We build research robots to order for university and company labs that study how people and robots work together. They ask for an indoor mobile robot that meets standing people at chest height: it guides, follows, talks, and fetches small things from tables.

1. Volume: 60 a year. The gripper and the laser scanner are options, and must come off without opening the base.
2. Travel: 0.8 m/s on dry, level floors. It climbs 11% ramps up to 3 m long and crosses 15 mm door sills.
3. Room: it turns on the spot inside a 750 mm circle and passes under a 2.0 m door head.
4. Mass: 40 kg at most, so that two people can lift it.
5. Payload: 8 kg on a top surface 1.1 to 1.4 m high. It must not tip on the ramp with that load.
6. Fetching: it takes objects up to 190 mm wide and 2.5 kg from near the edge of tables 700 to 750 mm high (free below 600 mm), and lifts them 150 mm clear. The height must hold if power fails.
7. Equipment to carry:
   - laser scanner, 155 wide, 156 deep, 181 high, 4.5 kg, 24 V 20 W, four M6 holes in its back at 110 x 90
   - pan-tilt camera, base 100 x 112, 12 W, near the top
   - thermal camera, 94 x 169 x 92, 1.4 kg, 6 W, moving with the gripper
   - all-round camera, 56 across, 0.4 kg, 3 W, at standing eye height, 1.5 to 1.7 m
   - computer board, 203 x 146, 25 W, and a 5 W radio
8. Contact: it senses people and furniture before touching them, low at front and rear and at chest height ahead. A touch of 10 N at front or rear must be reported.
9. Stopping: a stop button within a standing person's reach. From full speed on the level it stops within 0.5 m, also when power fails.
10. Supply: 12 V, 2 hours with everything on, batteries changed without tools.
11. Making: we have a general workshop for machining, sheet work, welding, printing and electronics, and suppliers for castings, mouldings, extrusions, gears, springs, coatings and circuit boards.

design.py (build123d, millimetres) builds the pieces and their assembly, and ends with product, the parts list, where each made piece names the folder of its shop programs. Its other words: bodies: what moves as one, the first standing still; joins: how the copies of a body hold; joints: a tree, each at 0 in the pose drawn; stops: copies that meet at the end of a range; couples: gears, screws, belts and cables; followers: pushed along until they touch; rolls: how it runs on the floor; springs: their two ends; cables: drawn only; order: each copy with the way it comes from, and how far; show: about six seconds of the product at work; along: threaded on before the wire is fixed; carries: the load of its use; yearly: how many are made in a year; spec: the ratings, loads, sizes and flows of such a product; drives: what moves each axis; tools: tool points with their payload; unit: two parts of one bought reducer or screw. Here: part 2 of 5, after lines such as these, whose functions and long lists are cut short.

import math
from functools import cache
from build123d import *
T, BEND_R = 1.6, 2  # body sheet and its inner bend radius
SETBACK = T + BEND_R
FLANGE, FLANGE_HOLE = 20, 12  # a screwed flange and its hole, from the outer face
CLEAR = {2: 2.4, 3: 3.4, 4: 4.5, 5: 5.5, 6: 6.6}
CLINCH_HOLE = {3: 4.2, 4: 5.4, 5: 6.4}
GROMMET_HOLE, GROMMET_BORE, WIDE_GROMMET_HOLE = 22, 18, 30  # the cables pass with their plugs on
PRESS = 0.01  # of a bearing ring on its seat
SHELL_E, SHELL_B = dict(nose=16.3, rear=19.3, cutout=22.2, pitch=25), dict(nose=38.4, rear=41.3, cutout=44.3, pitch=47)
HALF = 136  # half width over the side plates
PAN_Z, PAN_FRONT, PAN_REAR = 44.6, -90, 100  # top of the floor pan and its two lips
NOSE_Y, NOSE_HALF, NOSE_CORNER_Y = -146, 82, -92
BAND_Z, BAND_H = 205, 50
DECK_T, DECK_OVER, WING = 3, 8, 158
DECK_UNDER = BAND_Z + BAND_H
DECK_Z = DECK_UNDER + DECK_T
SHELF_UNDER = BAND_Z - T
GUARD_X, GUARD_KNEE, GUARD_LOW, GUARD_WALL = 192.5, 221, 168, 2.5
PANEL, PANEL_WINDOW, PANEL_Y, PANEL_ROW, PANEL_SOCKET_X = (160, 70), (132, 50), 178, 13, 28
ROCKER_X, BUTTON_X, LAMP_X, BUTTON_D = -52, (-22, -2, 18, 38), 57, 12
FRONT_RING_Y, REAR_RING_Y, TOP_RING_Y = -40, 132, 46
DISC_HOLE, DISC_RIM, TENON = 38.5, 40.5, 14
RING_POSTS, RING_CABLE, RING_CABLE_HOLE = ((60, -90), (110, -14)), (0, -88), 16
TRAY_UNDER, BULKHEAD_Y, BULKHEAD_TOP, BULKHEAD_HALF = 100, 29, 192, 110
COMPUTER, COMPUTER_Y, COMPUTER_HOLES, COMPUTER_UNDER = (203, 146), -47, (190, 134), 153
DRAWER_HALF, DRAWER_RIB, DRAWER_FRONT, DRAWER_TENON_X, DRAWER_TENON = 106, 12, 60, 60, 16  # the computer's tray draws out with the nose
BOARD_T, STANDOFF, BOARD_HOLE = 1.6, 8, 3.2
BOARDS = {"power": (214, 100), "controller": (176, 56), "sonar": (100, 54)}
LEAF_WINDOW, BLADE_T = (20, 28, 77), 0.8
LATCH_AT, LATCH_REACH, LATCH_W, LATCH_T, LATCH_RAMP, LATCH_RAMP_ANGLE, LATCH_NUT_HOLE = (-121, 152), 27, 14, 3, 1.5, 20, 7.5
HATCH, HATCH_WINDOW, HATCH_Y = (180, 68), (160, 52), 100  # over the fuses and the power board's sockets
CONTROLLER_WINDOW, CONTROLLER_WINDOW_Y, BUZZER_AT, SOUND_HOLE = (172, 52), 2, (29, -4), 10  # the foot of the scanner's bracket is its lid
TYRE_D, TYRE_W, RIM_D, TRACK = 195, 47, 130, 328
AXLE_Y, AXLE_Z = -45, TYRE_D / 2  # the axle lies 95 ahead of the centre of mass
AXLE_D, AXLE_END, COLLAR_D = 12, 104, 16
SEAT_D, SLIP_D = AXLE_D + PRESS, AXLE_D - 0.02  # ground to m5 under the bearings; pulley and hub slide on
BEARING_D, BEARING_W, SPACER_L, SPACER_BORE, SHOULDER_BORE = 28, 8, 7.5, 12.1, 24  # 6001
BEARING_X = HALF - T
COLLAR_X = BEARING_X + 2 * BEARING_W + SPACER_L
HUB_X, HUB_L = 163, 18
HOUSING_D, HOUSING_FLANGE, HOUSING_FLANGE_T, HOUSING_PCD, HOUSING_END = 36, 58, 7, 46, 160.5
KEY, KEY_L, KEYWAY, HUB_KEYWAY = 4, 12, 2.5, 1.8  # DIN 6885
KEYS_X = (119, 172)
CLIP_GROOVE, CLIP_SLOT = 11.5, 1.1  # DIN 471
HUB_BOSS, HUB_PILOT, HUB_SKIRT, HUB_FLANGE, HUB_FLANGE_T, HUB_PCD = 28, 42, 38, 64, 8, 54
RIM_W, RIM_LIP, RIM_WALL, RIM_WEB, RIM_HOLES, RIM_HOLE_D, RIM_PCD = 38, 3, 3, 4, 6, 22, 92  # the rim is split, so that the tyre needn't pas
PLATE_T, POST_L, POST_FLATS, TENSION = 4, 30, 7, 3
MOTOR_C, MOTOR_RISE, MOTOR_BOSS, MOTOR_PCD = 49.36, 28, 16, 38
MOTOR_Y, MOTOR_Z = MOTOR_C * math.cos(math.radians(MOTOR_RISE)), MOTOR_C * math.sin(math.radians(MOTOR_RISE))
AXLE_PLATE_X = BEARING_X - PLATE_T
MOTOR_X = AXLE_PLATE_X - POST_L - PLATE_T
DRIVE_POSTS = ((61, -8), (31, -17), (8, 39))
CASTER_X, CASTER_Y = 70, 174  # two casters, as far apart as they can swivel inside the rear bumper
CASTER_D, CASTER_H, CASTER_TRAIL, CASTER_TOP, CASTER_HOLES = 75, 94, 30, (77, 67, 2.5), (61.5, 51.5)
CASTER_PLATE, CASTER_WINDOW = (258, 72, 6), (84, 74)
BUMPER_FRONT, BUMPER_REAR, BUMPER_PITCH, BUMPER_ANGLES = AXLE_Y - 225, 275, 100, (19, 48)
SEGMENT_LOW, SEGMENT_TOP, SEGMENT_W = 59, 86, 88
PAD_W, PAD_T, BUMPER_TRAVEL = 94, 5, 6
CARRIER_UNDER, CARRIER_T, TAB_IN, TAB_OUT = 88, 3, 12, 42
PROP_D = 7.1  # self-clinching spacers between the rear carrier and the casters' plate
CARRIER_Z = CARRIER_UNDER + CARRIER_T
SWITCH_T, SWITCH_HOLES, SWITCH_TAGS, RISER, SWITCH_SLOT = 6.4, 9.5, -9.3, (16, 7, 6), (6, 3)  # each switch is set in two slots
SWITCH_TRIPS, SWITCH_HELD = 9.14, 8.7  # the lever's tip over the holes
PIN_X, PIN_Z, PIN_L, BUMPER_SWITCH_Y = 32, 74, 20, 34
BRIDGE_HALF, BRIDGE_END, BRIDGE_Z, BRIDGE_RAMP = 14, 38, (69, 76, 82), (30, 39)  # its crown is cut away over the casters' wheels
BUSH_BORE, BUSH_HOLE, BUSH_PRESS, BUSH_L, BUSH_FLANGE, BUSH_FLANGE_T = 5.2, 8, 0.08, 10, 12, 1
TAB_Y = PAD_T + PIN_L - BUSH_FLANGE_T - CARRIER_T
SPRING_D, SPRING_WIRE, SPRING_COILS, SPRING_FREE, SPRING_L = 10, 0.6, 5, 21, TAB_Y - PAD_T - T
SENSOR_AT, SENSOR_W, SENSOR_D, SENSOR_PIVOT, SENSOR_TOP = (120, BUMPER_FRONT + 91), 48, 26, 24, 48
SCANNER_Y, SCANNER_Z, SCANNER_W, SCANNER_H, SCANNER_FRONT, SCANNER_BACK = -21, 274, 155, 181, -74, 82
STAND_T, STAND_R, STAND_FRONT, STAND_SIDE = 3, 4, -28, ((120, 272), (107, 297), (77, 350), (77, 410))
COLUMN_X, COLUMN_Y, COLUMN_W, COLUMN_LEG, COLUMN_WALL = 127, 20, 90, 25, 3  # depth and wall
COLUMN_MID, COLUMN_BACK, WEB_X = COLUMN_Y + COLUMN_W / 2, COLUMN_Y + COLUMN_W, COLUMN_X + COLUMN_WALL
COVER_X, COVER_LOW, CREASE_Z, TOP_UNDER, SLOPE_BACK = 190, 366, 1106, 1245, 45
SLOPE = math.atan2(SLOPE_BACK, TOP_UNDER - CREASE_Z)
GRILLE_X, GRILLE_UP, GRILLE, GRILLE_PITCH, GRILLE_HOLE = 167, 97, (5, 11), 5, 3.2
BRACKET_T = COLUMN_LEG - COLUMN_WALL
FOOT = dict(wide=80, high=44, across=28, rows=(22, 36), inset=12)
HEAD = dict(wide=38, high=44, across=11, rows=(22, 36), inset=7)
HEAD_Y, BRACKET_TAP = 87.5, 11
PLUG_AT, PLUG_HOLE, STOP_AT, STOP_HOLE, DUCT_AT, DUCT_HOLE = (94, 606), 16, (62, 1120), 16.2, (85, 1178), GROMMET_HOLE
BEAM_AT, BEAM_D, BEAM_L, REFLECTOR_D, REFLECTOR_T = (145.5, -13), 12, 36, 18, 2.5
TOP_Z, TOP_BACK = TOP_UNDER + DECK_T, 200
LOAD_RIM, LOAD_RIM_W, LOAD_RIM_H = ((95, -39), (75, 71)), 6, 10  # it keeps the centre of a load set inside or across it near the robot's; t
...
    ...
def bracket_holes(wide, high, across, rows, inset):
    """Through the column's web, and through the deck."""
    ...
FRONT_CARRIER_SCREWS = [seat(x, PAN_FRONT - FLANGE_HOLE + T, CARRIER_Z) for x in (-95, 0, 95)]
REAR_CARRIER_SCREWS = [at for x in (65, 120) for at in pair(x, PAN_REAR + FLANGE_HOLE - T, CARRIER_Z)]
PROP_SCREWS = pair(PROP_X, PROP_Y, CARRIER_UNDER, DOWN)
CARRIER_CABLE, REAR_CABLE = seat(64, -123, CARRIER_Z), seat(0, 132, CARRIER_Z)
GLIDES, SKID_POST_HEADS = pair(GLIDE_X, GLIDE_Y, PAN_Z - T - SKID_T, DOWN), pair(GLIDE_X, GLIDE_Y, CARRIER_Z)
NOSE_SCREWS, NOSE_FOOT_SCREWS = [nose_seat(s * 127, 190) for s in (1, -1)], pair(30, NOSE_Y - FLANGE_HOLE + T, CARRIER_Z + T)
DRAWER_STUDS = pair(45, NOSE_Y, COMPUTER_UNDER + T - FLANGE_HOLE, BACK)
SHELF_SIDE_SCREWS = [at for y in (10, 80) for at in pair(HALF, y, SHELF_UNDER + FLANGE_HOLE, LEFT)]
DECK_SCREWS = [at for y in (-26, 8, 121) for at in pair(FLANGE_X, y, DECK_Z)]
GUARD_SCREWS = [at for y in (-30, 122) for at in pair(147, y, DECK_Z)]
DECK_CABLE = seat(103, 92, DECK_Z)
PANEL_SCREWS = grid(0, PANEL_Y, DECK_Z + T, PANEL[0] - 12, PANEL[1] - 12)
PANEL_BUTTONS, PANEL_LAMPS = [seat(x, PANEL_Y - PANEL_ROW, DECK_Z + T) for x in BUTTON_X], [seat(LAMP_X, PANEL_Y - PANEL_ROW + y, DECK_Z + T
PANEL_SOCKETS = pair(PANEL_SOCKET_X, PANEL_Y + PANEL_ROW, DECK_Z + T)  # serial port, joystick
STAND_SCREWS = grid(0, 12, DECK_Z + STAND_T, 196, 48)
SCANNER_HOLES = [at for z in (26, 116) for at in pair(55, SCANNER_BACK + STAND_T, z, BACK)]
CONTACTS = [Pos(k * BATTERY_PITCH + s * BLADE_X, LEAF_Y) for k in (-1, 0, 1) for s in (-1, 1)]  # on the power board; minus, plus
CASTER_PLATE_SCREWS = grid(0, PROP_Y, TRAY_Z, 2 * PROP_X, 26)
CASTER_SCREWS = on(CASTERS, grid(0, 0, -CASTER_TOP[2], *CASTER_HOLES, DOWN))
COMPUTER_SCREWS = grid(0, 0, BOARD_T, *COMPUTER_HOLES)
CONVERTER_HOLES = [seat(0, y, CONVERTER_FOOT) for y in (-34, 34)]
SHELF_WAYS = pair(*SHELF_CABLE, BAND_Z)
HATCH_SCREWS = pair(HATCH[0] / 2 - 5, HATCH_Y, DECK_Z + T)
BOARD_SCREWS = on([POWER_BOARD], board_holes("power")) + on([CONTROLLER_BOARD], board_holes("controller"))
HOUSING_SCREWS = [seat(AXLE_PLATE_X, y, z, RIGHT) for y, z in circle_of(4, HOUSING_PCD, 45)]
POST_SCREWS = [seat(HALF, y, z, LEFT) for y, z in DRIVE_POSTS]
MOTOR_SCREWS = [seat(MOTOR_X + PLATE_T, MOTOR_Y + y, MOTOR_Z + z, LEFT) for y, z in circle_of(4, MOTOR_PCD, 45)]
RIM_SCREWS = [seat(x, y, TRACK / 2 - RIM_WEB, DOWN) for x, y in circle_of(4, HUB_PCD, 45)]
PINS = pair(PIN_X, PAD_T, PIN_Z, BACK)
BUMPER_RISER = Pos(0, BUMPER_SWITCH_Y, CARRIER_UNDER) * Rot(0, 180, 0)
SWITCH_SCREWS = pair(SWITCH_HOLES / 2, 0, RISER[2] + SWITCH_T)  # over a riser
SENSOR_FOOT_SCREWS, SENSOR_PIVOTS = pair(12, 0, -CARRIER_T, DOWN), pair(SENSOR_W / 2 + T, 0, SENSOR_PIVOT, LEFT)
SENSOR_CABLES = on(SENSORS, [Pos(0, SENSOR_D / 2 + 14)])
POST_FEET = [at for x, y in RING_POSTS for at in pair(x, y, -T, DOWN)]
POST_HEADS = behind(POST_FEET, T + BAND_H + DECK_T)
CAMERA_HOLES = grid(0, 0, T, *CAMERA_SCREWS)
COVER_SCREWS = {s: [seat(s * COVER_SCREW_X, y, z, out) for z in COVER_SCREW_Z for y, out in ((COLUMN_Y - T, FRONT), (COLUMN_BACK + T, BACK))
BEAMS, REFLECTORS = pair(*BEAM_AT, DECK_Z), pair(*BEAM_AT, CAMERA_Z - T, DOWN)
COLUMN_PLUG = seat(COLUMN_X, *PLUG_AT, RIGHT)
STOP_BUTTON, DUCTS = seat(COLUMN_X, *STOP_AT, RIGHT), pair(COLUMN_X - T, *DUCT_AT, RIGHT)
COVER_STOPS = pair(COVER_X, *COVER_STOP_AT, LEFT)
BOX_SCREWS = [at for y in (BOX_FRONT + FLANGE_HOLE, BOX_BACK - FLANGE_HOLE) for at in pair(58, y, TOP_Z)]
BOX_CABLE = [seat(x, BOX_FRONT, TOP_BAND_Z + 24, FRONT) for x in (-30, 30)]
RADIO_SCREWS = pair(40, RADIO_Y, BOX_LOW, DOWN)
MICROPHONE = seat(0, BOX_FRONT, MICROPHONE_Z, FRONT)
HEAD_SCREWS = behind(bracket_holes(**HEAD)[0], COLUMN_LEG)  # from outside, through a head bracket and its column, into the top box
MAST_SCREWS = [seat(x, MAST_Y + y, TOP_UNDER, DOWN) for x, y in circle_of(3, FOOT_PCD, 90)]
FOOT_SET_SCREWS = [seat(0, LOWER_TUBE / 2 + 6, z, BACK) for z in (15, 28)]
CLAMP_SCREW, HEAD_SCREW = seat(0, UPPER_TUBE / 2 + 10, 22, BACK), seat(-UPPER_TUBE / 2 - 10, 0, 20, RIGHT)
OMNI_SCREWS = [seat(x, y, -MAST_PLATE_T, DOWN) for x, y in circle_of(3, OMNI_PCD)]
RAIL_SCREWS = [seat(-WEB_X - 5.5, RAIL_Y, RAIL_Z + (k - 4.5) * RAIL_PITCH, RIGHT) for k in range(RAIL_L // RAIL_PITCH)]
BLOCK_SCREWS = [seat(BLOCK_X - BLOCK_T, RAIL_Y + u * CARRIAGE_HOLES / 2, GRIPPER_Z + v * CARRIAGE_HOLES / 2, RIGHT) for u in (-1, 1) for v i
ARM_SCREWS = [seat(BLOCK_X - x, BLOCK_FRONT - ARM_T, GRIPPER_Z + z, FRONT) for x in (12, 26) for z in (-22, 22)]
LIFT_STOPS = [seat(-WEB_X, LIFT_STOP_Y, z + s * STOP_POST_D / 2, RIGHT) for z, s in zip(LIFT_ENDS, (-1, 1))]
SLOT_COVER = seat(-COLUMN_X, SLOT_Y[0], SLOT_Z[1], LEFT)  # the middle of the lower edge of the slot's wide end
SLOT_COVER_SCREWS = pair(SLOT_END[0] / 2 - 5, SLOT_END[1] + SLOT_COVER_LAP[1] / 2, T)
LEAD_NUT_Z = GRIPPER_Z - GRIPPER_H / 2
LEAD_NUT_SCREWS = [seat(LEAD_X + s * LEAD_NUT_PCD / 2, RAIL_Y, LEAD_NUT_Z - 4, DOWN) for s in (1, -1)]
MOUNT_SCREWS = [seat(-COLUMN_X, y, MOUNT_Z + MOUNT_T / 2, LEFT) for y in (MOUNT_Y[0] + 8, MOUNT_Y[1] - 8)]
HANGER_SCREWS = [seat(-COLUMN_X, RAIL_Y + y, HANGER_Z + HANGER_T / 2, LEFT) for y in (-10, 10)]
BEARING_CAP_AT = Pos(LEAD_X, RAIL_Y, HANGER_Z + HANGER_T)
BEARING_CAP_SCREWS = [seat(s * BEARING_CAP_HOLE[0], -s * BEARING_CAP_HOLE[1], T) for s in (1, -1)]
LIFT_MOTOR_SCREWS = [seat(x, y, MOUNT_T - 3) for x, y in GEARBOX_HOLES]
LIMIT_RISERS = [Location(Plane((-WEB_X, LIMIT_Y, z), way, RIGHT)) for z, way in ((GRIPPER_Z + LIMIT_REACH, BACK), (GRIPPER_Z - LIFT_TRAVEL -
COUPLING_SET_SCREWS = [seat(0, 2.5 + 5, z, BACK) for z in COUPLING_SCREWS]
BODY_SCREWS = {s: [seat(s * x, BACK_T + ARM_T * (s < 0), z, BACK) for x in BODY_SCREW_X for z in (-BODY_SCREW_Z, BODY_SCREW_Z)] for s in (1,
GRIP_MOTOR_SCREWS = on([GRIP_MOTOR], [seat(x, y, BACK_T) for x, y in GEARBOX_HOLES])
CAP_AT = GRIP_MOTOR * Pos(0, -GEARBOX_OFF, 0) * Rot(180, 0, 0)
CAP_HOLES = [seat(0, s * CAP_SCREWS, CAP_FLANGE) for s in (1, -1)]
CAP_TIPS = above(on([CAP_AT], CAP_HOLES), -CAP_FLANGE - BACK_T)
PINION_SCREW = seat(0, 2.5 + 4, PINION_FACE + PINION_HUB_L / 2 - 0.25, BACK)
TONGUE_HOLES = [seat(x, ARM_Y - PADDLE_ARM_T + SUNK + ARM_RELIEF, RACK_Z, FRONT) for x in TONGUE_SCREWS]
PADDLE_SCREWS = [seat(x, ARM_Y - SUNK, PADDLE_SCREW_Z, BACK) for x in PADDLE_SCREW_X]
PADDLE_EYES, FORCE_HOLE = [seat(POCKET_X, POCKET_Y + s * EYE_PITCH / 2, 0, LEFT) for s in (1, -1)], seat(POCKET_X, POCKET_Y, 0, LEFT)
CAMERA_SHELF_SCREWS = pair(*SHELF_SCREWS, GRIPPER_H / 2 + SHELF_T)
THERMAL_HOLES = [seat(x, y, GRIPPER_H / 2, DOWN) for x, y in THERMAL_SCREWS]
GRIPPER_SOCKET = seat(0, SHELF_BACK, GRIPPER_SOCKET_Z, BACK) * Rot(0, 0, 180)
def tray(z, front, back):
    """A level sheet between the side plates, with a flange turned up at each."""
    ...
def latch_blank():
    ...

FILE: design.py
def make_door_latch():
    edge, run = -LATCH_W / 2, LATCH_RAMP / math.tan(math.radians(LATCH_RAMP_ANGLE))
    with BuildPart() as latch:
        add(latch_blank())
        slab(outline((edge, 0), (edge + run, 0), (edge, LATCH_RAMP)), "x", -LATCH_REACH, LATCH_REACH, CUT)  # the ramp draws the door shut
    return latch.part


def make_caster_plate():
    wide, deep, thick = CASTER_PLATE
    with BuildPart() as plate:
        slab(oblong(-wide / 2, wide / 2, CASTER_Y - deep / 2, CASTER_Y + deep / 2, 6), "z", CASTER_H, CASTER_H + thick)
        holes(CASTER_PLATE_SCREWS + PROP_SCREWS, 4, 14)
        holes(CASTER_SCREWS, 6, 14)
    return plate.part


def make_computer_tray():
    flat, top, nose = DRAWER_HALF - SETBACK, COMPUTER_UNDER + T, NOSE_Y + T
    front, back, tip = COMPUTER_Y - COMPUTER[1] / 2 - 2, BULKHEAD_Y - T - 0.5, BULKHEAD_Y + 1.5
    near, far = DRAWER_TENON_X - DRAWER_TENON / 2, DRAWER_TENON_X + DRAWER_TENON / 2
    tenon = [(far, back), (far, tip - 2), (far - 2, tip), (near + 2, tip), (near, tip - 2), (near, back)]
    with BuildPart() as sheet:
        slab(outline(*symmetric((DRAWER_FRONT, nose + SETBACK), (DRAWER_FRONT, front), (flat - 6, front), (flat, front + 6), (flat, back), *tenon)), "z", COMPUTER_UNDER, top)
        slab(folded((DRAWER_HALF, top - DRAWER_RIB), (DRAWER_HALF, top), (-DRAWER_HALF, top), (-DRAWER_HALF, top - DRAWER_RIB)), "y", front + 18, back - 14)
        slab(folded((nose + FLANGE, top), (nose, top), (nose, top - FLANGE)), "x", -DRAWER_FRONT, DRAWER_FRONT)
        rods(DRAWER_STUDS, CLEAR[3], 0, 3 * T, CUT)
        holes(on([COMPUTER_AT], COMPUTER_SCREWS), CLINCH_HOLE[3], 12)
        slab(oblong(-70, 70, COMPUTER_Y - 45, COMPUTER_Y + 45, 10), "z", COMPUTER_UNDER, top, CUT)  # air
    return sheet.part


def make_board_shelf():
    with BuildPart() as sheet:
        tray(SHELF_UNDER, FRONT_RING_Y + 0.5, REAR_RING_Y - 0.5)
        holes(SHELF_SIDE_SCREWS, CLINCH_HOLE[4])
        holes(BOARD_SCREWS, CLINCH_HOLE[3], 12)
        holes(SHELF_WAYS, WIDE_GROMMET_HOLE)
        for x in (at.position.X for at in CONTACTS):
            slab(oblong(x - LEAF_WINDOW[0] / 2, x + LEAF_WINDOW[0] / 2, *LEAF_WINDOW[1:], 3), "z", SHELF_UNDER, BAND_Z, CUT)
    return sheet.part


def deck_bow(y, way=1):
    """A deck's edge round a sonar array whose back is at y, from -x to +x."""
    edge = parallel(RING_PATH, -DECK_OVER)[1:-1]
    return [(way * u, y + way * v, 60 if k in (0, len(edge) - 1) else 120) for k, (u, v) in enumerate(edge)]


def make_base_deck():
    wing = [(HALF + DECK_OVER, FRONT_RING_Y - 2, 3), (WING, FRONT_RING_Y - 2, 5), (WING, REAR_RING_Y + 2, 5), (HALF + DECK_OVER, REAR_RING_Y + 2, 3)]
    with BuildPart() as deck:
        slab(outline(*deck_bow(FRONT_RING_Y), *wing, *deck_bow(REAR_RING_Y, -1), *[(-x, y, r) for x, y, r in wing[::-1]]), "z", DECK_UNDER, DECK_Z)
        holes(DECK_SCREWS + GUARD_SCREWS + on(RINGS[:2], POST_HEADS), CLEAR[4])
        holes(on(FEET, bracket_holes(**FOOT)[1]), CLEAR[5])
        holes(STAND_SCREWS, CLINCH_HOLE[4])
        holes(PANEL_SCREWS + HATCH_SCREWS, 3)
        with BuildSketch(Plane.XY.offset(DECK_UNDER)):
            with Locations((0, HATCH_Y)):
                RectangleRounded(*HATCH_WINDOW, 10)
            with Locations((0, CONTROLLER_WINDOW_Y)):
                RectangleRounded(*CONTROLLER_WINDOW, 10)
        extrude(amount=DECK_T, mode=CUT)
        holes([DECK_CABLE], GROMMET_HOLE)
        holes(BEAMS, BEAM_D + 0.2)
        slab(oblong(-PANEL_WINDOW[0] / 2, PANEL_WINDOW[0] / 2, PANEL_Y - PANEL_WINDOW[1] / 2, PANEL_Y + PANEL_WINDOW[1] / 2, 4), "z", DECK_UNDER, DECK_Z, CUT)
    return deck.part


def make_fuse_hatch():
    with BuildPart() as hatch:
        with BuildSketch(Plane.XY.offset(DECK_Z)):
            with Locations((0, HATCH_Y)):
                RectangleRounded(*HATCH, 5)
        extrude(amount=T)
        holes(HATCH_SCREWS, CLEAR[3])
    return hatch.part


def make_control_panel():
    with BuildPart() as panel:
        slab(oblong(-PANEL[0] / 2, PANEL[0] / 2, PANEL_Y - PANEL[1] / 2, PANEL_Y + PANEL[1] / 2, 5), "z", DECK_Z, DECK_Z + T)
        holes(PANEL_SCREWS, CLEAR[3])
        holes(PANEL_BUTTONS, BUTTON_D + 0.2)
        holes(PANEL_LAMPS, 5.1)
        block(ROCKER_X - 9.7, ROCKER_X + 9.7, PANEL_Y - PANEL_ROW - 6.5, PANEL_Y - PANEL_ROW + 6.5, DECK_Z, DECK_Z + T, CUT)  # for a 21 x 15 rocker, 10 A
        d_cutouts(PANEL_SOCKETS, SHELL_E, T)
    return panel.part


def make_wheel_guard():
    """About the middle of the deck's wing; both guards are alike."""
    half, inner = (REAR_RING_Y - FRONT_RING_Y) / 2 + 2, HALF + 0.5
    skin = [(GUARD_X, GUARD_LOW), (GUARD_X, GUARD_KNEE), (WING, DECK_UNDER)]
    lining = parallel(skin, GUARD_WALL)
    bosses = [seat(GUARD_SCREWS[0].position.X, s * (GUARD_SCREWS[2].position.Y - GUARD_SCREWS[0].position.Y) / 2, DECK_UNDER) for s in (1, -1)]
    with BuildPart() as guard:
        slab(outline(skin[0], (*skin[1], 25), skin[2], (inner, DECK_UNDER), (inner, GUARD_KNEE - 1), (lining[0][0], GUARD_KNEE - 1), lining[0]), "y", -half, half)
        slab(outline(lining[0], (*lining[1], 25 - GUARD_WALL), lining[2], (lining[2][0] - 2, lining[2][1] + 2), (inner, lining[2][1] + 2), (inner, GUARD_LOW)), "y", GUARD_WALL - half, half - GUARD_WALL, CUT)
        slab(outline((-half, DECK_UNDER), (-half, GUARD_LOW, 35), (half, GUARD_LOW, 35), (half, DECK_UNDER)), "x", inner, GUARD_X, KEEP)
        for at in bosses:
            x, y = at.position.X, at.position.Y
            block(x - 6, x + 6, y - math.copysign(6, y), math.copysign(half - 1, y), DECK_UNDER - 10, DECK_UNDER)
        holes(bosses, 5, 8)  # for heat-set inserts
        slab(oblong(inner - 6, 173, -24, 24, 6), "z", GUARD_KNEE, DECK_UNDER, CUT)  # an open notch, so that the guard slides on round the loom
    return guard.part


def make_scanner_bracket():
    back = SCANNER_Y + SCANNER_BACK + STAND_T
    with BuildPart() as bracket:
        slab(folded((STAND_FRONT, DECK_Z), (back, DECK_Z), (back, STAND_SIDE[-1][1]), t=STAND_T, r=STAND_R), "x", -STAND_SIDE[0][0], STAND_SIDE[0][0])
        slab(outline(*symmetric((STAND_SIDE[0][0], DECK_Z), STAND_SIDE[0], (*STAND_SIDE[1], 40), (*STAND_SIDE[2], 20), (*STAND_SIDE[3], 8))), "y", STAND_FRONT, back, KEEP)
        holes(STAND_SCREWS, CLEAR[4])
        holes(on([SCANNER], SCANNER_HOLES), CLEAR[6])
        holes(on([CONVERTER], CONVERTER_HOLES), 3)
        holes([CONTROLLER_BOARD * seat(*BUZZER_AT, DECK_Z + STAND_T - BOARD_Z)], SOUND_HOLE)
    return bracket.part


# ---------------------------------------------------------------- sonar arrays

def make_sonar_band():
    with BuildPart() as band:
        slab(folded(*RING_PATH), "z", 0, BAND_H)
        with Locations(*TENONS):
            Box(TENON, T, T)
        holes(DISCS, DISC_HOLE, 2)
    return band.part


def make_sonar_floor():
    with BuildPart() as floor:
        slab(outline(RING_PATH[0], *[(x, y, SETBACK) for x, y in RING_PATH[1:-1]], RING_PATH[-1]), "z", -T, 0)
        with Locations(*TENONS):
            Box(TENON + 0.3, 2 * T, T + 0.3, mode=CUT)
        holes(POST_FEET, CLEAR[4])
        holes(on([SONAR_BOARD], board_holes("sonar")), CLINCH_HOLE[3], 12)
        holes(on([RINGS[2].inverse() * CAMERA], CAMERA_HOLES), CLEAR[3])
        holes([seat(*RING_CABLE, 0)], RING_CABLE_HOLE)
    return floor.part


# ---------------------------------------------------------------- bumpers

def make_bumper_segment():
    lip = TAB_Y - BUMPER_TRAVEL
    with BuildPart() as segment:
        slab(folded((lip, SEGMENT_TOP), (PAD_T, SEGMENT_TOP), (PAD_T, SEGMENT_LOW), (lip, SEGMENT_LOW)), "x", -SEGMENT_W / 2, SEGMENT_W / 2)
        rods(PINS, CLINCH_HOLE[3], -1, 3, CUT)
    return segment.part


def make_bumper_bridge():
    """Its feet lie on the pins' ends, and bear on the bushes as the segment's outer stop; its crown holds the switch's lever."""
    foot, crown, (low, cut, top) = PAD_T + PIN_L, BUMPER_SWITCH_Y + SWITCH_HELD, BRIDGE_Z
    half = BRIDGE_HALF - T
    with BuildPart() as bridge:
        slab(folded((-BRIDGE_END, foot), (-half, foot), (-half, crown), (half, crown), (half, foot), (BRIDGE_END, foot)), "z", low, top)
        slab(outline((BRIDGE_RAMP[0], low), (BRIDGE_RAMP[1], cut), (crown + T, cut), (crown + T, low)), "x", -BRIDGE_END, BRIDGE_END, CUT)
        holes(above(PINS, PIN_L + T), CLEAR[3])
    return bridge.part


BUSH_R = (BUSH_HOLE + BUSH_PRESS) / 2
BUSH_OUTSIDE = [(BUSH_R - 0.4, BUSH_L), (BUSH_R, BUSH_L - 0.4), (BUSH_R, BUSH_FLANGE_T), (BUSH_FLANGE / 2, BUSH_FLANGE_T), (BUSH_FLANGE / 2, 0)]


def make_bumper_bush():
    with BuildPart() as bush:
        turned((BUSH_BORE / 2, BUSH_L), *BUSH_OUTSIDE, (BUSH_BORE / 2, 0))
    return bush.part


def make_switch_riser():
    with BuildPart() as riser:
        Box(*RISER, align=BASED)
        holes(SWITCH_SCREWS, CLEAR[2], RISER[2] + SWITCH_T)
    return riser.part


def make_bumper_pad():
    with BuildPart() as pad:
        slab(oblong(-PAD_W / 2, PAD_W / 2, SEGMENT_LOW, SEGMENT_TOP, 2), "y", 0, PAD_T)
    return pad.part


def make_bumper_spring():
    with BuildPart() as spring:
        turned((SPRING_D / 2 - SPRING_WIRE, 0), (SPRING_D / 2, 0), (SPRING_D / 2, SPRING_L), (SPRING_D / 2 - SPRING_WIRE, SPRING_L))
    return spring.part


def carrier(tail):
    """A plate with a pair of tabs turned down behind each segment; tail is the rest of its outline, on +x."""
    edge = TAB_Y + 2 * CARRIER_T
    ends = [(SEGMENTS[k] * Pos(s * TAB_OUT, edge)).position for k, s in ((2, 1), (3, -1), (3, 1), (4, -1), (4, 1))]
    slab(outline(*symmetric(*[(p.X, p.Y) for p in ends], *tail)), "z", CARRIER_UNDER, CARRIER_Z)
    tab = folded((edge + 2, CARRIER_Z), (TAB_Y, CARRIER_Z), (TAB_Y, SEGMENT_LOW), t=CARRIER_T, r=CARRIER_T)
    for at in on(SEGMENTS, [Pos(TAB_IN, 0), Pos(-TAB_OUT, 0)]):
        extrude(at * (Plane.YZ * tab), TAB_OUT - TAB_IN, Plane(at).x_dir)
    rods(on(SEGMENTS, PINS), BUSH_HOLE, 0, PIN_L, CUT)
    switch_slots(on(SEGMENTS, [BUMPER_RISER]), CARRIER_T)


def make_front_carrier():
    local, back = BUMPERS[0].inverse(), PAN_FRONT - BUMPER_FRONT
    wheel = AXLE_Y - TYRE_D / 2 - 5.5 - BUMPER_FRONT
    with BuildPart() as plate:
        carrier([(184, wheel, 3), (HALF, wheel, 3), (HALF, back)])
        holes(on([local], FRONT_CARRIER_SCREWS + SKID_POST_HEADS), CLEAR[4])
        holes(on([local], NOSE_FOOT_SCREWS), CLINCH_HOLE[4])
        holes(on([local], on(SENSORS, SENSOR_FOOT_SCREWS)), CLEAR[3])
        holes(on([local], [CARRIER_CABLE, *SENSOR_CABLES]), GROMMET_HOLE)
    return plate.part


def make_rear_carrier():
    local = BUMPERS[1].inverse()
    with BuildPart() as plate:
        carrier([(150, BUMPER_REAR - PAN_REAR, 10)])
        with BuildSketch(Plane.XY.offset(CARRIER_UNDER)):  # the casters go in through these
            with Locations((0, BUMPER_REAR - CASTER_Y)):
                with GridLocations(2 * CASTER_X, 1, 2, 1):
                    RectangleRounded(*CASTER_WINDOW, 8)
        extrude(amount=CARRIER_T, mode=CUT)
        holes(on([local], [REAR_CABLE]), GROMMET_HOLE)
        holes(on([local], REAR_CARRIER_SCREWS), CLEAR[4])
        holes(on([local], PROP_SCREWS), PROP_D)
    return plate.part


def make_sensor_bracket():
    half, high = SENSOR_W / 2 + T, SENSOR_PIVOT + 12
    with BuildPart() as bracket:
        slab(folded((-half, high), (-half, 0), (half, 0), (half, high)), "y", -SENSOR_D / 2, SENSOR_D / 2)
        slab(outline((-SENSOR_D / 2, 0), (SENSOR_D / 2, 0), (SENSOR_D / 2, high, 10), (-SENSOR_D / 2, high, 10)), "x", -half, half, KEEP)
        holes(SENSOR_FOOT_SCREWS, CLINCH_HOLE[3])
        holes(SENSOR_PIVOTS, CLEAR[4])
    return bracket.part


# ---------------------------------------------------------------- drives; the turned pieces have z along the axle, from the robot's middle

def make_axle_plate():
    with BuildPart() as plate:
        slab(oblong(-26, 69, -30, 47, 6), "x", AXLE_PLATE_X, BEARING_X)
        holes(HOUSING_SCREWS + POST_SCREWS, CLEAR[4])
        holes([seat(BEARING_X, 0, 0, LEFT)], SHOULDER_BORE)  # its rim keeps the inner bearing in
    return plate.part


def make_motor_plate():
    with BuildPart() as plate:
        slab(outline((69, -26, 8), (21, -26, 8), (-4, 47, 8), (69, 47, 8)), "x", MOTOR_X, MOTOR_X + PLATE_T)
        holes(MOTOR_SCREWS, CLEAR[4])
        holes([seat(MOTOR_X + PLATE_T, MOTOR_Y, MOTOR_Z, LEFT)], MOTOR_BOSS + 0.3)
        with BuildSketch(Plane.YZ.offset(MOTOR_X)):  # the plate slides on these to tension the belt
            with Locations(*DRIVE_POSTS):
                SlotCenterToCenter(TENSION, CLEAR[4], rotation=MOTOR_RISE)
        extrude(amount=PLATE_T, mode=CUT)
    return plate.part


HOUSING_OUTSIDE = [(HOUSING_D / 2 - 0.4, BEARING_X), (HOUSING_D / 2, BEARING_X + 0.4), (HOUSING_D / 2, HALF), (HOUSING_FLANGE / 2, HALF), (HOUSING_FLANGE / 2, HALF + HOUSING_FLANGE_T),
                   (HOUSING_D / 2, HALF + HOUSING_FLANGE_T), (HOUSING_D / 2, HOUSING_END - 0.5), (HOUSING_D / 2 - 0.5, HOUSING_END)]
HOUSING_INSIDE = [(BEARING_D / 2 + 0.5, BEARING_X), (BEARING_D / 2, BEARING_X + 0.5), (BEARING_D / 2, COLLAR_X), (SHOULDER_BORE / 2, COLLAR_X), (SHOULDER_BORE / 2, HOUSING_END)]


def make_bearing_housing():
    with BuildPart() as housing:
        turned(*HOUSING_OUTSIDE, *HOUSING_INSIDE[::-1])
        rods([seat(x, y, HALF) for x, y in circle_of(4, HOUSING_PCD, 45)], 4, 0, HOUSING_FLANGE_T, CUT)
    return housing.part


def make_bearing_spacer():
    """Between the inner rings."""
    with BuildPart() as spacer:
        turned((SPACER_BORE / 2, 0), (COLLAR_D / 2, 0), (COLLAR_D / 2, SPACER_L), (SPACER_BORE / 2, SPACER_L))
    return spacer.part


AXLE_TIP = HUB_X + HUB_L - 0.5  # short of the hub's face, so that the end screw clamps the hub
AXLE_TAP = 12


def axle_outside(seat_d):
    slip = SLIP_D / 2
    return [(slip - 0.5, AXLE_END), (slip, AXLE_END + 0.5), (slip, BEARING_X - CLIP_SLOT), (seat_d / 2, BEARING_X), (seat_d / 2, COLLAR_X), (COLLAR_D / 2, COLLAR_X), (COLLAR_D / 2, HUB_X),
            (slip, HUB_X), (slip, AXLE_TIP - 0.5), (slip - 0.5, AXLE_TIP)]


def make_axle():
    with BuildPart() as axle:
        turned((0, AXLE_END), *axle_outside(SEAT_D), (0, AXLE_TIP))
        turned((CLIP_GROOVE / 2, BEARING_X - CLIP_SLOT), (AXLE_D, BEARING_X - CLIP_SLOT), (AXLE_D, BEARING_X), (CLIP_GROOVE / 2, BEARING_X), mode=CUT)
        with BuildSketch(Plane.YZ.offset(AXLE_D / 2 - KEYWAY)):
            with Locations(*[(0, x) for x in KEYS_X]):
                SlotOverall(KEY_L, KEY, rotation=90)
        extrude(amount=KEYWAY, mode=CUT)
        tapped([seat(0, 0, AXLE_TIP)], 5, AXLE_TAP)
    return axle.part


HUB_IN, HUB_FACE = TRACK / 2 - RIM_WEB, TRACK / 2 + RIM_WEB
HUB_OUTSIDE = [(HUB_PILOT / 2 - 0.5, HUB_IN), (HUB_PILOT / 2, HUB_IN + 0.5), (HUB_PILOT / 2, HUB_FACE), (HUB_FLANGE / 2, HUB_FACE), (HUB_FLANGE / 2, HUB_FACE + HUB_FLANGE_T),
               (HUB_BOSS / 2, HUB_FACE + HUB_FLANGE_T), (HUB_BOSS / 2, HUB_X + HUB_L)]
HUB_RECESS = [(HUB_SKIRT / 2, HUB_IN), (HUB_SKIRT / 2, HUB_X), (AXLE_D / 2, HUB_X)]


def make_wheel_hub():
    with BuildPart() as hub:
        turned(*HUB_OUTSIDE, (AXLE_D / 2, HUB_X + HUB_L), *HUB_RECESS[::-1])
        holes(RIM_SCREWS, 4, 2 * RIM_WEB + HUB_FLANGE_T)
        block(0, AXLE_D / 2 + HUB_KEYWAY, -KEY / 2, KEY / 2, HUB_X, HUB_X + HUB_L, CUT)
    return hub.part


def make_rim_half():
    """From the middle of the wheel; its bed has a lead-in for the tyre."""
    bore, bed, edge = HUB_PILOT / 2 + 0.15, RIM_D / 2, RIM_W / 2
    with BuildPart() as rim:
        turned((bore, 0), (bed - 1.5, 0), (bed, RIM_WEB), (bed, edge - RIM_LIP), (bed + RIM_LIP, edge - RIM_LIP), (bed + RIM_LIP, edge), (bed - RIM_WALL, edge), (bed - RIM_WALL, RIM_WEB, 2), (bore, RIM_WEB))
        rods([Pos(x, y) for x, y in circle_of(RIM_HOLES, RIM_PCD)], RIM_HOLE_D, 0, RIM_WEB, CUT)
        rods([Pos(at.position.X, at.position.Y) for at in RIM_SCREWS], CLEAR[4], 0, RIM_WEB, CUT)
    return rim.part


# ---------------------------------------------------------------- uprights and top deck

def column_holes(side):
    """Seats on a column's web in the robot's frame, by the hole's diameter."""
    k = (1 - side) // 2
    found = {CLEAR[5]: on([FEET[k]], bracket_holes(**FOOT)[0]) + on([HEADS[k]], bracket_holes(**HEAD)[0]), DUCT_HOLE: [DUCTS[k]]}
    if side > 0:
        return {**found, STOP_HOLE: [STOP_BUTTON], PLUG_HOLE: [COLUMN_PLUG]}
    return {**found, CLEAR[4]: MOUNT_SCREWS + HANGER_SCREWS, STOP_POST_HOLE: LIFT_STOPS, 3: RAIL_SCREWS + on([SLOT_COVER], SLOT_COVER_SCREWS)}

# The lift's slot and its wide end on the right column's web, each from x to x and from y to y, with its corners' radius
LIFT_SLOT = (SLOT_Z[0] - DECK_Z, SLOT_Z[1] + SLOT_END_R - DECK_Z, SLOT_Y[0] - COLUMN_MID, SLOT_Y[1] - COLUMN_MID, SLOT_R)
LIFT_SLOT_END = (SLOT_Z[1] - DECK_Z, SLOT_Z[1] + SLOT_END[1] - DECK_Z, LIFT_SLOT[2] - SLOT_END[0] / 2, LIFT_SLOT[2] + SLOT_END[0] / 2, SLOT_END_R)


def column(side):
    """A channel along x, with its back on z = 0."""
    local, length, half = [COLUMNS[side].inverse()], TOP_UNDER - DECK_Z, COLUMN_W / 2
    front = side * half
    with BuildPart() as channel:
        slab(outline(*symmetric((half, 0), (half, COLUMN_LEG), (half - COLUMN_WALL, COLUMN_LEG), (half - COLUMN_WALL, COLUMN_WALL))), "x", 0, length)
        slab(outline((CREASE_Z - DECK_Z, front), (length, front), (length, front - side * SLOPE_BACK)), "z", 0, COLUMN_LEG, CUT)
        for d, seats in column_holes(side).items():
            holes(on(local, seats), d, 20)
        holes(on(local, COVER_SCREWS[side]), 3)
        if side < 0:
            for opening in (LIFT_SLOT, LIFT_SLOT_END):
                slab(oblong(*opening), "z", 0, COLUMN_WALL, CUT)
            switch_slots(on(local, LIMIT_RISERS), COLUMN_WALL)
    return channel.part


def make_left_column():
    return column(1)


def make_right_column():
    return column(-1)


def make_slot_cover():
    half = SLOT_END[0] / 2 + SLOT_COVER_LAP[0]
    with BuildPart() as cover:
        slab(oblong(-half, half, 0, SLOT_END[1] + SLOT_COVER_LAP[1], 2), "z", 0, T)
        holes(SLOT_COVER_SCREWS, CLEAR[3])
    return cover.part


def make_reflector_arm():
    """The left one, about its middle plane; two posts of the top sonar hold it."""
    inner, outer = [(x, TOP_RING_Y + y) for x, y in RING_POSTS]
    corners = parallel([outer, inner, BEAM_AT, outer, inner], -REFLECTOR_D / 2)[1:-1]
    with BuildPart() as arm:
        slab(outline(*[(*corner, REFLECTOR_D / 2) for corner in corners]), "z", -T / 2, T / 2)
        rods([Pos(*inner), Pos(*outer)], CLEAR[4], -T, T, CUT)
    return arm.part


def bracket(bore, wide, high, across, rows, inset):
    """A block against the column's web (x = 0) and the deck (z = 0)."""
    through, blind = bracket_holes(wide, high, across, rows, inset)
    with BuildPart() as part:
        block(0, BRACKET_T, -wide / 2, wide / 2, 0, high)
        holes(through, bore, COLUMN_LEG)
        tapped(blind, 5, BRACKET_TAP, DECK_T)
    return part.part


def make_foot_bracket():
    return bracket(5, **FOOT)


def make_head_bracket():
    return bracket(CLEAR[5], **HEAD)


def make_left_cover():
    front, back, top = COLUMN_Y + BEND_R, COLUMN_BACK - BEND_R, TOP_UNDER - SETBACK
    crease = CREASE_Z - BEND_R * math.tan(SLOPE / 2)
    length = (top - crease) / math.cos(SLOPE)
    peak = front + length * math.sin(SLOPE)
    leg = [(COVER_X, 8), (COVER_X, -SETBACK), (COLUMN_X, -SETBACK)][::-1]
    with BuildPart() as cover:
        slab(outline((front, COVER_LOW), (back, COVER_LOW), (back, top), (peak, top), (front, crease)), "x", COVER_X - T, COVER_X)
        extrude(Pos(0, front, COVER_LOW) * folded(*leg), crease - COVER_LOW - 0.2, UP)
        sloping = Pos(0, front, crease) * Rot(-math.degrees(SLOPE), 0, 0)
        extrude(sloping * Pos(0, 0, 0.2) * folded(*leg), length - 1, out_of(sloping))
        slab(folded((COVER_X, back - 8), (COVER_X, COLUMN_BACK + T), (COLUMN_X, COLUMN_BACK + T)), "z", COVER_LOW, top)
        slab(folded((COVER_X, top - 8), (COVER_X, TOP_UNDER), (COLUMN_X + COLUMN_LEG + 0.5, TOP_UNDER)), "y", peak + 1, back - 1)
        holes(COVER_SCREWS[1], CLEAR[3])
        holes(COVER_STOPS[:1], STOP_HOLE)
        with Locations(slope_seat(1, GRILLE_UP)):
            with GridLocations(GRILLE_PITCH, GRILLE_PITCH, *GRILLE):
                Cylinder(GRILLE_HOLE / 2, 4 * T, mode=CUT)
    return cover.part


def make_right_cover():
    return mirror(make_left_cover(), Plane.YZ)


def make_top_box():
    flat = COLUMN_X - SETBACK
    with BuildPart() as box:
        slab(folded((BOX_FRONT + FLANGE, TOP_UNDER), (BOX_FRONT, TOP_UNDER), (BOX_FRONT, BOX_LOW), (BOX_BACK, BOX_LOW), (BOX_BACK, TOP_UNDER), (BOX_BACK - FLANGE, TOP_UNDER)), "x", 0.5 - flat, flat - 0.5)
        slab(folded((-COLUMN_X, TOP_UNDER - 0.3), (-COLUMN_X, BOX_LOW), (COLUMN_X, BOX_LOW), (COLUMN_X, TOP_UNDER - 0.3)), "y", BOX_FRONT + SETBACK + 0.5, BOX_BACK - SETBACK - 0.5)
        holes(above(on(HEADS, HEAD_SCREWS), -COLUMN_LEG), CLINCH_HOLE[5])
        holes([MICROPHONE], MICROPHONE_D + 0.1)
        holes(DUCTS, DUCT_HOLE)
        holes(BOX_SCREWS, CLINCH_HOLE[4])
        holes(BOX_CABLE, GROMMET_HOLE, 2)
        holes(RADIO_SCREWS, CLEAR[3])
    return box.part


def make_top_deck():
    edge = HALF + DECK_OVER
    with BuildPart() as deck:
        slab(outline(*deck_bow(TOP_RING_Y), (edge, TOP_BACK, 25), (-edge, TOP_BACK, 25)), "z", TOP_UNDER, TOP_Z)
        holes(BOX_SCREWS + MAST_SCREWS + on(RINGS[2:], POST_HEADS), CLEAR[4])
        holes(on(HEADS, bracket_holes(**HEAD)[1]), CLEAR[5])
        holes([seat(*AERIAL_AT, TOP_Z)], 8.2)
        holes([seat(*MAST_CABLE_AT, TOP_Z)], GROMMET_HOLE)
    return deck.part


def make_load_rim():
    corners = symmetric(*LOAD_RIM)
    inside = parallel([corners[-1], *corners, corners[0]], LOAD_RIM_W)[1:-1]
    with BuildPart() as rim:
        slab(outline(*[(*c, 10) for c in corners]), "z", 0, LOAD_RIM_H)
        slab(outline(*[(*c, 4) for c in inside]), "z", 0, LOAD_RIM_H, CUT)
    return rim.part


# ---------------------------------------------------------------- lift, in the robot's frame

def make_lift_block():
    with BuildPart() as part:
        block(BLOCK_X - BLOCK_T, BLOCK_X, BLOCK_FRONT, BLOCK_BACK, LEAD_NUT_Z, LEAD_NUT_Z + GRIPPER_H)
        holes([seat(LEAD_X, RAIL_Y, LEAD_NUT_Z, DOWN)], LEAD_NUT + 0.2, GRIPPER_H)
        holes(BLOCK_SCREWS, CLEAR[3], BLOCK_T)
        tapped(ARM_SCREWS, 4, 10, ARM_T)
        tapped(LEAD_NUT_SCREWS, 3, 8, 4)
    return part.part


def make_lift_arm():
    root, top, (start, end, deep) = BLOCK_X - BLOCK_T, LEAD_NUT_Z + GRIPPER_H, ARM_NOTCH
    notch = [(end, top, 2), (end, top - deep, 5), (start, top - deep, 5), (start, top, 2)]
    with BuildPart() as arm:
        slab(outline((root, LEAD_NUT_Z, 2), (ARM_END, LEAD_NUT_Z, 2), (ARM_END, top, 2), *notch, (root, top, 2)), "y", BLOCK_FRONT - ARM_T, BLOCK_FRONT)
        holes(ARM_SCREWS + on([GRIPPER], BODY_SCREWS[-1]), CLEAR[4])
    return arm.part


def make_lift_motor_mount():
    screws = on([LIFT_MOTOR], LIFT_MOTOR_SCREWS)
    with BuildPart() as mount:
        block(-WEB_X - MOUNT_REACH, -WEB_X, *MOUNT_Y, MOUNT_Z, MOUNT_Z + MOUNT_T)
        rods([LIFT_MOTOR], GEARBOX_BOSS + 0.3, 0, MOUNT_T, CUT)
        holes(screws, CLEAR[3])
        rods(screws, 6.5, 0, 3, CUT)
        tapped(MOUNT_SCREWS, 4, 9, COLUMN_WALL)
    return mount.part


def make_lift_hanger():
    top = [seat(LEAD_X, RAIL_Y, HANGER_Z + HANGER_T)]
    with BuildPart() as hanger:
        block(-WEB_X - HANGER_REACH, -WEB_X, RAIL_Y - HANGER_W / 2, RAIL_Y + HANGER_W / 2, HANGER_Z, HANGER_Z + HANGER_T)
        holes(top, SMALL_BEARING[1] - PRESS, SMALL_BEARING[2])
        holes(top, HANGER_BORE, HANGER_T)
        tapped(HANGER_SCREWS, 4, 9, COLUMN_WALL)
        tapped(on([BEARING_CAP_AT], BEARING_CAP_SCREWS), 3, 6, T)
    return hanger.part


def make_lift_bearing_cap():
    with BuildPart() as cap:
        slab(oblong(-BEARING_CAP[0] / 2, BEARING_CAP[0] / 2, -BEARING_CAP[1] / 2, BEARING_CAP[1] / 2, 3), "z", 0, T)
        rods(HERE, HANGER_BORE, 0, T, CUT)
        holes(BEARING_CAP_SCREWS, CLEAR[3])
    return cap.part


def make_lift_coupling():
    with BuildPart() as coupling:
        turned((3, 0), (COUPLING_D / 2, 0), (COUPLING_D / 2, COUPLING_L), (3, COUPLING_L))
        rods(COUPLING_SET_SCREWS, 4, 1, -7.5, CUT)
    return coupling.part


# ---------------------------------------------------------------- gripper

def make_gripper_body():
    with BuildPart() as body:
        slab(oblong(-GRIPPER_W / 2, GRIPPER_W / 2, -GRIPPER_H / 2, GRIPPER_H / 2, 2), "y", -GRIPPER_D, 0)
        for z in (RACK_Z, -RACK_Z):
            block(-GRIPPER_W, GRIPPER_W, -RACK - RACK_PLAY, 0, z - RACK / 2 - RACK_PLAY / 2, z + RACK / 2 + RACK_PLAY / 2, CUT)
            with BuildSketch(Plane.XZ):
                with Locations((0, z)):
                    SlotOverall(2 * WINDOW_HALF, WINDOW_W)
            extrude(amount=GRIPPER_D, mode=CUT)
        for d, depth in PINION_POCKET:
            holes([seat(0, 0, 0, BACK)], d, depth)
        holes(CAP_TIPS, *TIP_ROOM)
        holes(BODY_SCREWS[1], 4, GRIPPER_D + BACK_T)
        holes(BODY_SCREWS[-1], 4, GRIPPER_D + BACK_T + ARM_T)
        holes(CAMERA_SHELF_SCREWS, 3, SHELF_T + GRIPPER_H / 2 - RACK_Z)
    return body.part


def make_gripper_back():
    with BuildPart() as plate:
        slab(oblong(-GRIPPER_W / 2, GRIPPER_W / 2, -GRIPPER_H / 2, GRIPPER_H / 2, 2), "y", 0, BACK_T)
        holes(BODY_SCREWS[1] + BODY_SCREWS[-1], CLEAR[4], BACK_T + ARM_T)
        rods([GRIP_MOTOR], GEARBOX_BOSS + 0.3, 0, BACK_T, CUT)
        holes(on([CAP_AT], CAP_HOLES), 3)
        with Locations(*GRIP_MOTOR_SCREWS):
            CounterSinkHole(CLEAR[3] / 2, COUNTERSINK / 2, BACK_T, 90)
    return plate.part


def make_motor_cap():
    with BuildPart() as cap:
        turned((19.5, 0), (21.5, 0), (21.5, 74, 5), (0, 74), (0, 72), (19.5, 72, 3))
        slab(outline((7, -CAP_SCREWS - 6, 5), (7, CAP_SCREWS + 6, 5), (-7, CAP_SCREWS + 6, 5), (-7, -CAP_SCREWS - 6, 5)), "z", 0, CAP_FLANGE)
        rods(HERE, 39, 0, CAP_FLANGE, CUT)
        holes(CAP_HOLES, CLEAR[3], CAP_FLANGE)
        rods(HERE, 8, 70, 75, CUT)  # for the cable
    return cap.part


PRESSURE = math.radians(20)


def make_rack():
    """The left paddle's rack, with a gap between teeth at x = 0."""
    tip, root = PINION_R - MODULE, PINION_R + 1.25 * MODULE
    gap = lambda z: math.pi * MODULE / 4 + 0.025 + (PINION_R - z) * math.tan(PRESSURE)
    with BuildPart() as rack:
        block(*RACK_X, -RACK - RACK_PLAY / 2, -RACK_PLAY / 2, tip, tip + RACK)
        with BuildSketch(Plane.XZ):
            with Locations(*[(k * math.pi * MODULE, 0) for k in range(math.ceil(RACK_X[0] / math.pi / MODULE), 2)]):
                Polygon((-gap(tip), tip), (gap(tip), tip), (gap(root), root), (-gap(root), root), align=None)
        extrude(amount=RACK + 1, mode=CUT)
        holes(TONGUE_HOLES, 3, 40)
    return rack.part


def make_pinion():
    base, tip, root = PINION_R * math.cos(PRESSURE), PINION_R + MODULE, PINION_R - 1.25 * MODULE
    involute = lambda r: math.tan(math.acos(base / r)) - math.acos(base / r)
    half = lambda r: math.pi / (2 * PINION_TEETH) - 0.025 / PINION_R + involute(PINION_R) - involute(max(r, base))
    flank = lambda side: [(r * math.cos(half(r)), side * r * math.sin(half(r))) for r in (root - 0.3, base, (base + PINION_R) / 2, PINION_R, (PINION_R + tip) / 2, tip)]
    with BuildPart() as pinion:
        with BuildSketch():
            Circle(root)
            with PolarLocations(0, PINION_TEETH):
                Polygon(*flank(-1), *flank(1)[::-1], align=None)
        extrude(amount=PINION_FACE)
        rods(HERE, PINION_HUB, PINION_FACE, PINION_FACE + PINION_HUB_L)
        rods(HERE, 6, 0, PINION_FACE + PINION_HUB_L, CUT)
        rods([PINION_SCREW], 3, 1, -6.5, CUT)
    return pinion.part


def make_paddle_arm():
    front = ARM_Y - PADDLE_ARM_T
    with BuildPart() as arm:
        block(TONGUE_X[0], FOAM_T + PADDLE[0], front, ARM_Y, *PADDLE_ARM_Z)
        block(*TONGUE_X, ARM_Y, -RACK - RACK_PLAY / 2, RACK_Z - WINDOW_W / 2 + RACK_PLAY, RACK_Z + WINDOW_W / 2 - RACK_PLAY)
        holes(TONGUE_HOLES, CLEAR[3], 25)
        holes(PADDLE_SCREWS, CLEAR[3])
        rods(PADDLE_SCREWS + TONGUE_HOLES, SUNK_D, 0, SUNK + ARM_RELIEF, CUT)
        block(TONGUE_X[0], 0, front, front + ARM_RELIEF, *PADDLE_ARM_Z, CUT)  # the other paddle passes here
    return arm.part


def make_paddle():
    tip, half, (long, wide, deep) = PADDLE_ROOT - PADDLE[1], PADDLE[2] / 2, PADDLE_POCKET
    with BuildPart() as paddle:
        slab(outline((PADDLE_ROOT, -half), (PADDLE_ROOT, half), (tip, half, 4), (tip, -half, 4)), "x", FOAM_T, FOAM_T + PADDLE[0])
        slab(oblong(POCKET_Y - long / 2, POCKET_Y + long / 2, -wide / 2, wide / 2, 6), "x", POCKET_X, POCKET_X + deep, CUT)
        holes([*PADDLE_EYES, FORCE_HOLE], EYE_HOLE)
        tapped(PADDLE_SCREWS, 3, 9, PADDLE_ARM_T - SUNK)
    return paddle.part


def make_paddle_pad():
    with BuildPart() as pad:
        slab(oblong(PADDLE_ROOT - PADDLE[1], PADDLE_ROOT - 3, -PADDLE[2] / 2, PADDLE[2] / 2, 4), "x", 0, FOAM_T)
        holes(PADDLE_EYES, 5)
    return pad.part


def make_wear_strip():
    with BuildPart() as strip:
        slab(oblong(-STRIP[0] / 2, STRIP[0] / 2, -STRIP[1] / 2, STRIP[1] / 2, 2), "y", -GRIPPER_D - STRIP[2], -GRIPPER_D)
    return strip.part


def make_camera_shelf():
    top = GRIPPER_H / 2 + SHELF_T
    with BuildPart() as shelf:
        slab(outline(*symmetric((68, THERMAL_FRONT, 4), (68, BACK_T, 4), (SHELF_TAIL, 60, 20), (SHELF_TAIL, SHELF_BACK - 15))), "z", GRIPPER_H / 2, top)
        slab(folded((SHELF_BACK, SHELF_LOW), (SHELF_BACK, top), (SHELF_BACK - 20, top), t=SHELF_T, r=STAND_R), "x", -SHELF_TAIL, SHELF_TAIL)
        holes(CAMERA_SHELF_SCREWS, CLEAR[3])
        holes(THERMAL_HOLES, CLEAR[6])
        d_cutouts([GRIPPER_SOCKET], SHELL_B, SHELF_T)
    return shelf.part


# ---------------------------------------------------------------- mast

FOOT_BORE = (LOWER_TUBE + MAST_PLAY) / 2
FOOT_OUTSIDE = [(FOOT_FLANGE / 2, 0), (FOOT_FLANGE / 2, FOOT_FLANGE_T), (FOOT_D / 2, FOOT_FLANGE_T), (FOOT_D / 2, FOOT_H - 1), (FOOT_D / 2 - 1, FOOT_H)]
FOOT_INSIDE = [(8, 0), (8, FOOT_FLANGE_T), (FOOT_BORE, FOOT_FLANGE_T), (FOOT_BORE, FOOT_H - 0.5), (FOOT_BORE + 0.5, FOOT_H)]
CLAMP_BORE = (UPPER_TUBE + MAST_PLAY) / 2
CLAMP_OUTSIDE = [(CLAMP_D / 2 - 0.5, 0), (CLAMP_D / 2, 0.5), (CLAMP_D / 2, CLAMP_H - 1), (CLAMP_D / 2 - 1, CLAMP_H)]
CLAMP_INSIDE = [(FOOT_BORE + 0.5, 0), (FOOT_BORE, 0.5), (FOOT_BORE, CLAMP_SEAT), (CLAMP_BORE, CLAMP_SEAT), (CLAMP_BORE, CLAMP_H)]
LOWER_TUBE_L = CLAMP_Z + CLAMP_SEAT - TOP_Z - FOOT_FLANGE_T
MAST_BOSS = (-15, OMNI_X - OMNI_D / 2 - 0.5, -14, 14)


def make_mast_foot():
    with BuildPart() as foot:
        turned(*FOOT_OUTSIDE, *FOOT_INSIDE[::-1])
        rods([seat(x, y, 0) for x, y in circle_of(3, FOOT_PCD, 90)], 4, 0, FOOT_FLANGE_T, CUT)
        holes(FOOT_SET_SCREWS, 4)
    return foot.part


def tube(d, length):
    with BuildPart() as part:
        turned((d / 2 - TUBE_WALL, 0), (d / 2, 0), (d / 2, length), (d / 2 - TUBE_WALL, length))
    return part.part


def make_lower_mast_tube():
    return tube(LOWER_TUBE, LOWER_TUBE_L)


def make_upper_mast_tube():
    return tube(UPPER_TUBE, UPPER_TUBE_L)


def make_mast_clamp():
    with BuildPart() as clamp:
        turned(*CLAMP_OUTSIDE, *CLAMP_INSIDE[::-1])
        holes([CLAMP_SCREW], 4, 13)
    return clamp.part


MAST_PLATE = [(MAST_BOSS[0], MAST_BOSS[2], 6), (22, -OMNI_D / 2, 12), (OMNI_X + 27, -OMNI_D / 2, 22), (OMNI_X + 27, OMNI_D / 2, 22), (22, OMNI_D / 2, 12), (MAST_BOSS[0], MAST_BOSS[3], 6)]
MAST_BOSS_OUTLINE = [(MAST_BOSS[0], MAST_BOSS[2], 6), (MAST_BOSS[1], MAST_BOSS[2], 3), (MAST_BOSS[1], MAST_BOSS[3], 3), (MAST_BOSS[0], MAST_BOSS[3], 6)]


def make_mast_head():
    with BuildPart() as head:
        slab(outline(*MAST_PLATE), "z", 0, MAST_PLATE_T)
        slab(outline(*MAST_BOSS_OUTLINE), "z", MAST_PLATE_T, MAST_HEAD_H)
        rods(HERE, 2 * CLAMP_BORE, 0, MAST_HEAD_H, CUT)
        rods([Pos(OMNI_X, 0)], OMNI_HOLE, 0, MAST_PLATE_T, CUT)
        holes(on([Pos(OMNI_X, 0, MAST_PLATE_T)], OMNI_SCREWS), CLEAR[3], MAST_PLATE_T)
        holes([HEAD_SCREW], 4, 13)
    return head.part


# ---------------------------------------------------------------- bare circuit boards

def board(name):
    wide, deep = BOARDS[name]
    with BuildPart() as part:
        Box(wide, deep, BOARD_T, align=BASED)
        holes(board_holes(name), BOARD_HOLE)
        if name == "power":
            rods(CONTACTS, BOARD_HOLE, 0, BOARD_T, CUT)
    return part.part


def make_power_board():
    return board("power")


def make_controller_board():
    return board("controller")


def make_sonar_board():
    return board("sonar")


# ---------------------------------------------------------------- standard parts

def shank(m, length):
    return [(0, -length), (m / 2 - 0.12 * m, -length), (m / 2, 0.12 * m - length)]


@cache
def make_button_screw(m, length):
    d, h, key = {3: (5.7, 1.65, 2), 4: (7.6, 2.2, 2.5), 5: (9.5, 2.75, 3), 6: (10.5, 3.3, 4)}[m]
    with BuildPart() as screw:
        turned(*shank(m, length), (m / 2, 0), (d / 2, 0), (d / 2, 0.15 * h), (0.42 * d, 0.62 * h), (0.24 * d, h), (0, h))
        hexagon(key, 0.35 * h, h, CUT)
    return screw.part


@cache
def make_cap_screw(m, length):
    d, key = {2: (3.8, 1.5), 3: (5.5, 2.5), 4: (7, 3)}[m]
    with BuildPart() as screw:
        turned(*shank(m, length), (m / 2, 0), (d / 2, 0), (d / 2, 0.9 * m), (d / 2 - 0.1 * m, m), (0, m))
        hexagon(key, 0.45 * m, m, CUT)
    return screw.part


@cache
def make_countersunk_screw(m, length):
    with BuildPart() as screw:
        turned(*shank(m, length), (m / 2, -0.62 * m), (1.12 * m, 0), (0, 0))
        hexagon(2, -0.4 * m, 0, CUT)
    return screw.part


@cache
def make_set_screw(m, length):
    with BuildPart() as screw:
        turned(*shank(m, length), (m / 2, 0), (0, 0))
        hexagon(m / 2, -0.4 * length, 0, CUT)
    return screw.part


def make_thumb_screw():
    with BuildPart() as screw:
        turned(*shank(4, 10), (2, 0), (4, 0), (4, 3), (7.5, 3), (8, 3.5), (8, 6.5), (7.5, 7), (0, 7))
        rods([Pos(x, y) for x, y in circle_of(20, 16.6)], 1.4, 3, 7, CUT)
    return screw.part


@cache
def make_nut(m, flats, high, collar=0):
    with BuildPart() as nut:
        hexagon(flats, 0, high)
        if collar:
            rods(HERE, 0.94 * flats, high, high + collar)
        rods(HERE, m, 0, high + collar, CUT)
    return nut.part


@cache
def make_ring(bore, d, high):
    with BuildPart() as ring:
        turned((bore / 2, 0), (d / 2, 0), (d / 2, high), (bore / 2, high))
    return ring.part


@cache
def make_clinch_nut(m):
    d, high = {3: (6.3, 1.5), 4: (7.9, 2), 5: (8.7, 2)}[m]
    with BuildPart() as nut:
        turned((m / 2, -0.9), (CLINCH_HOLE[m] / 2, -0.9), (CLINCH_HOLE[m] / 2, 0), (d / 2, 0), (d / 2, high), (m / 2, high))
    return nut.part


def make_board_rest():
    with BuildPart() as rest:
        turned((0, 0), (6.5, 0), (6.5, 1.5), (3.5, 1.5), (3.5, BOARD_Z - BAND_Z), (0, BOARD_Z - BAND_Z))
    return rest.part
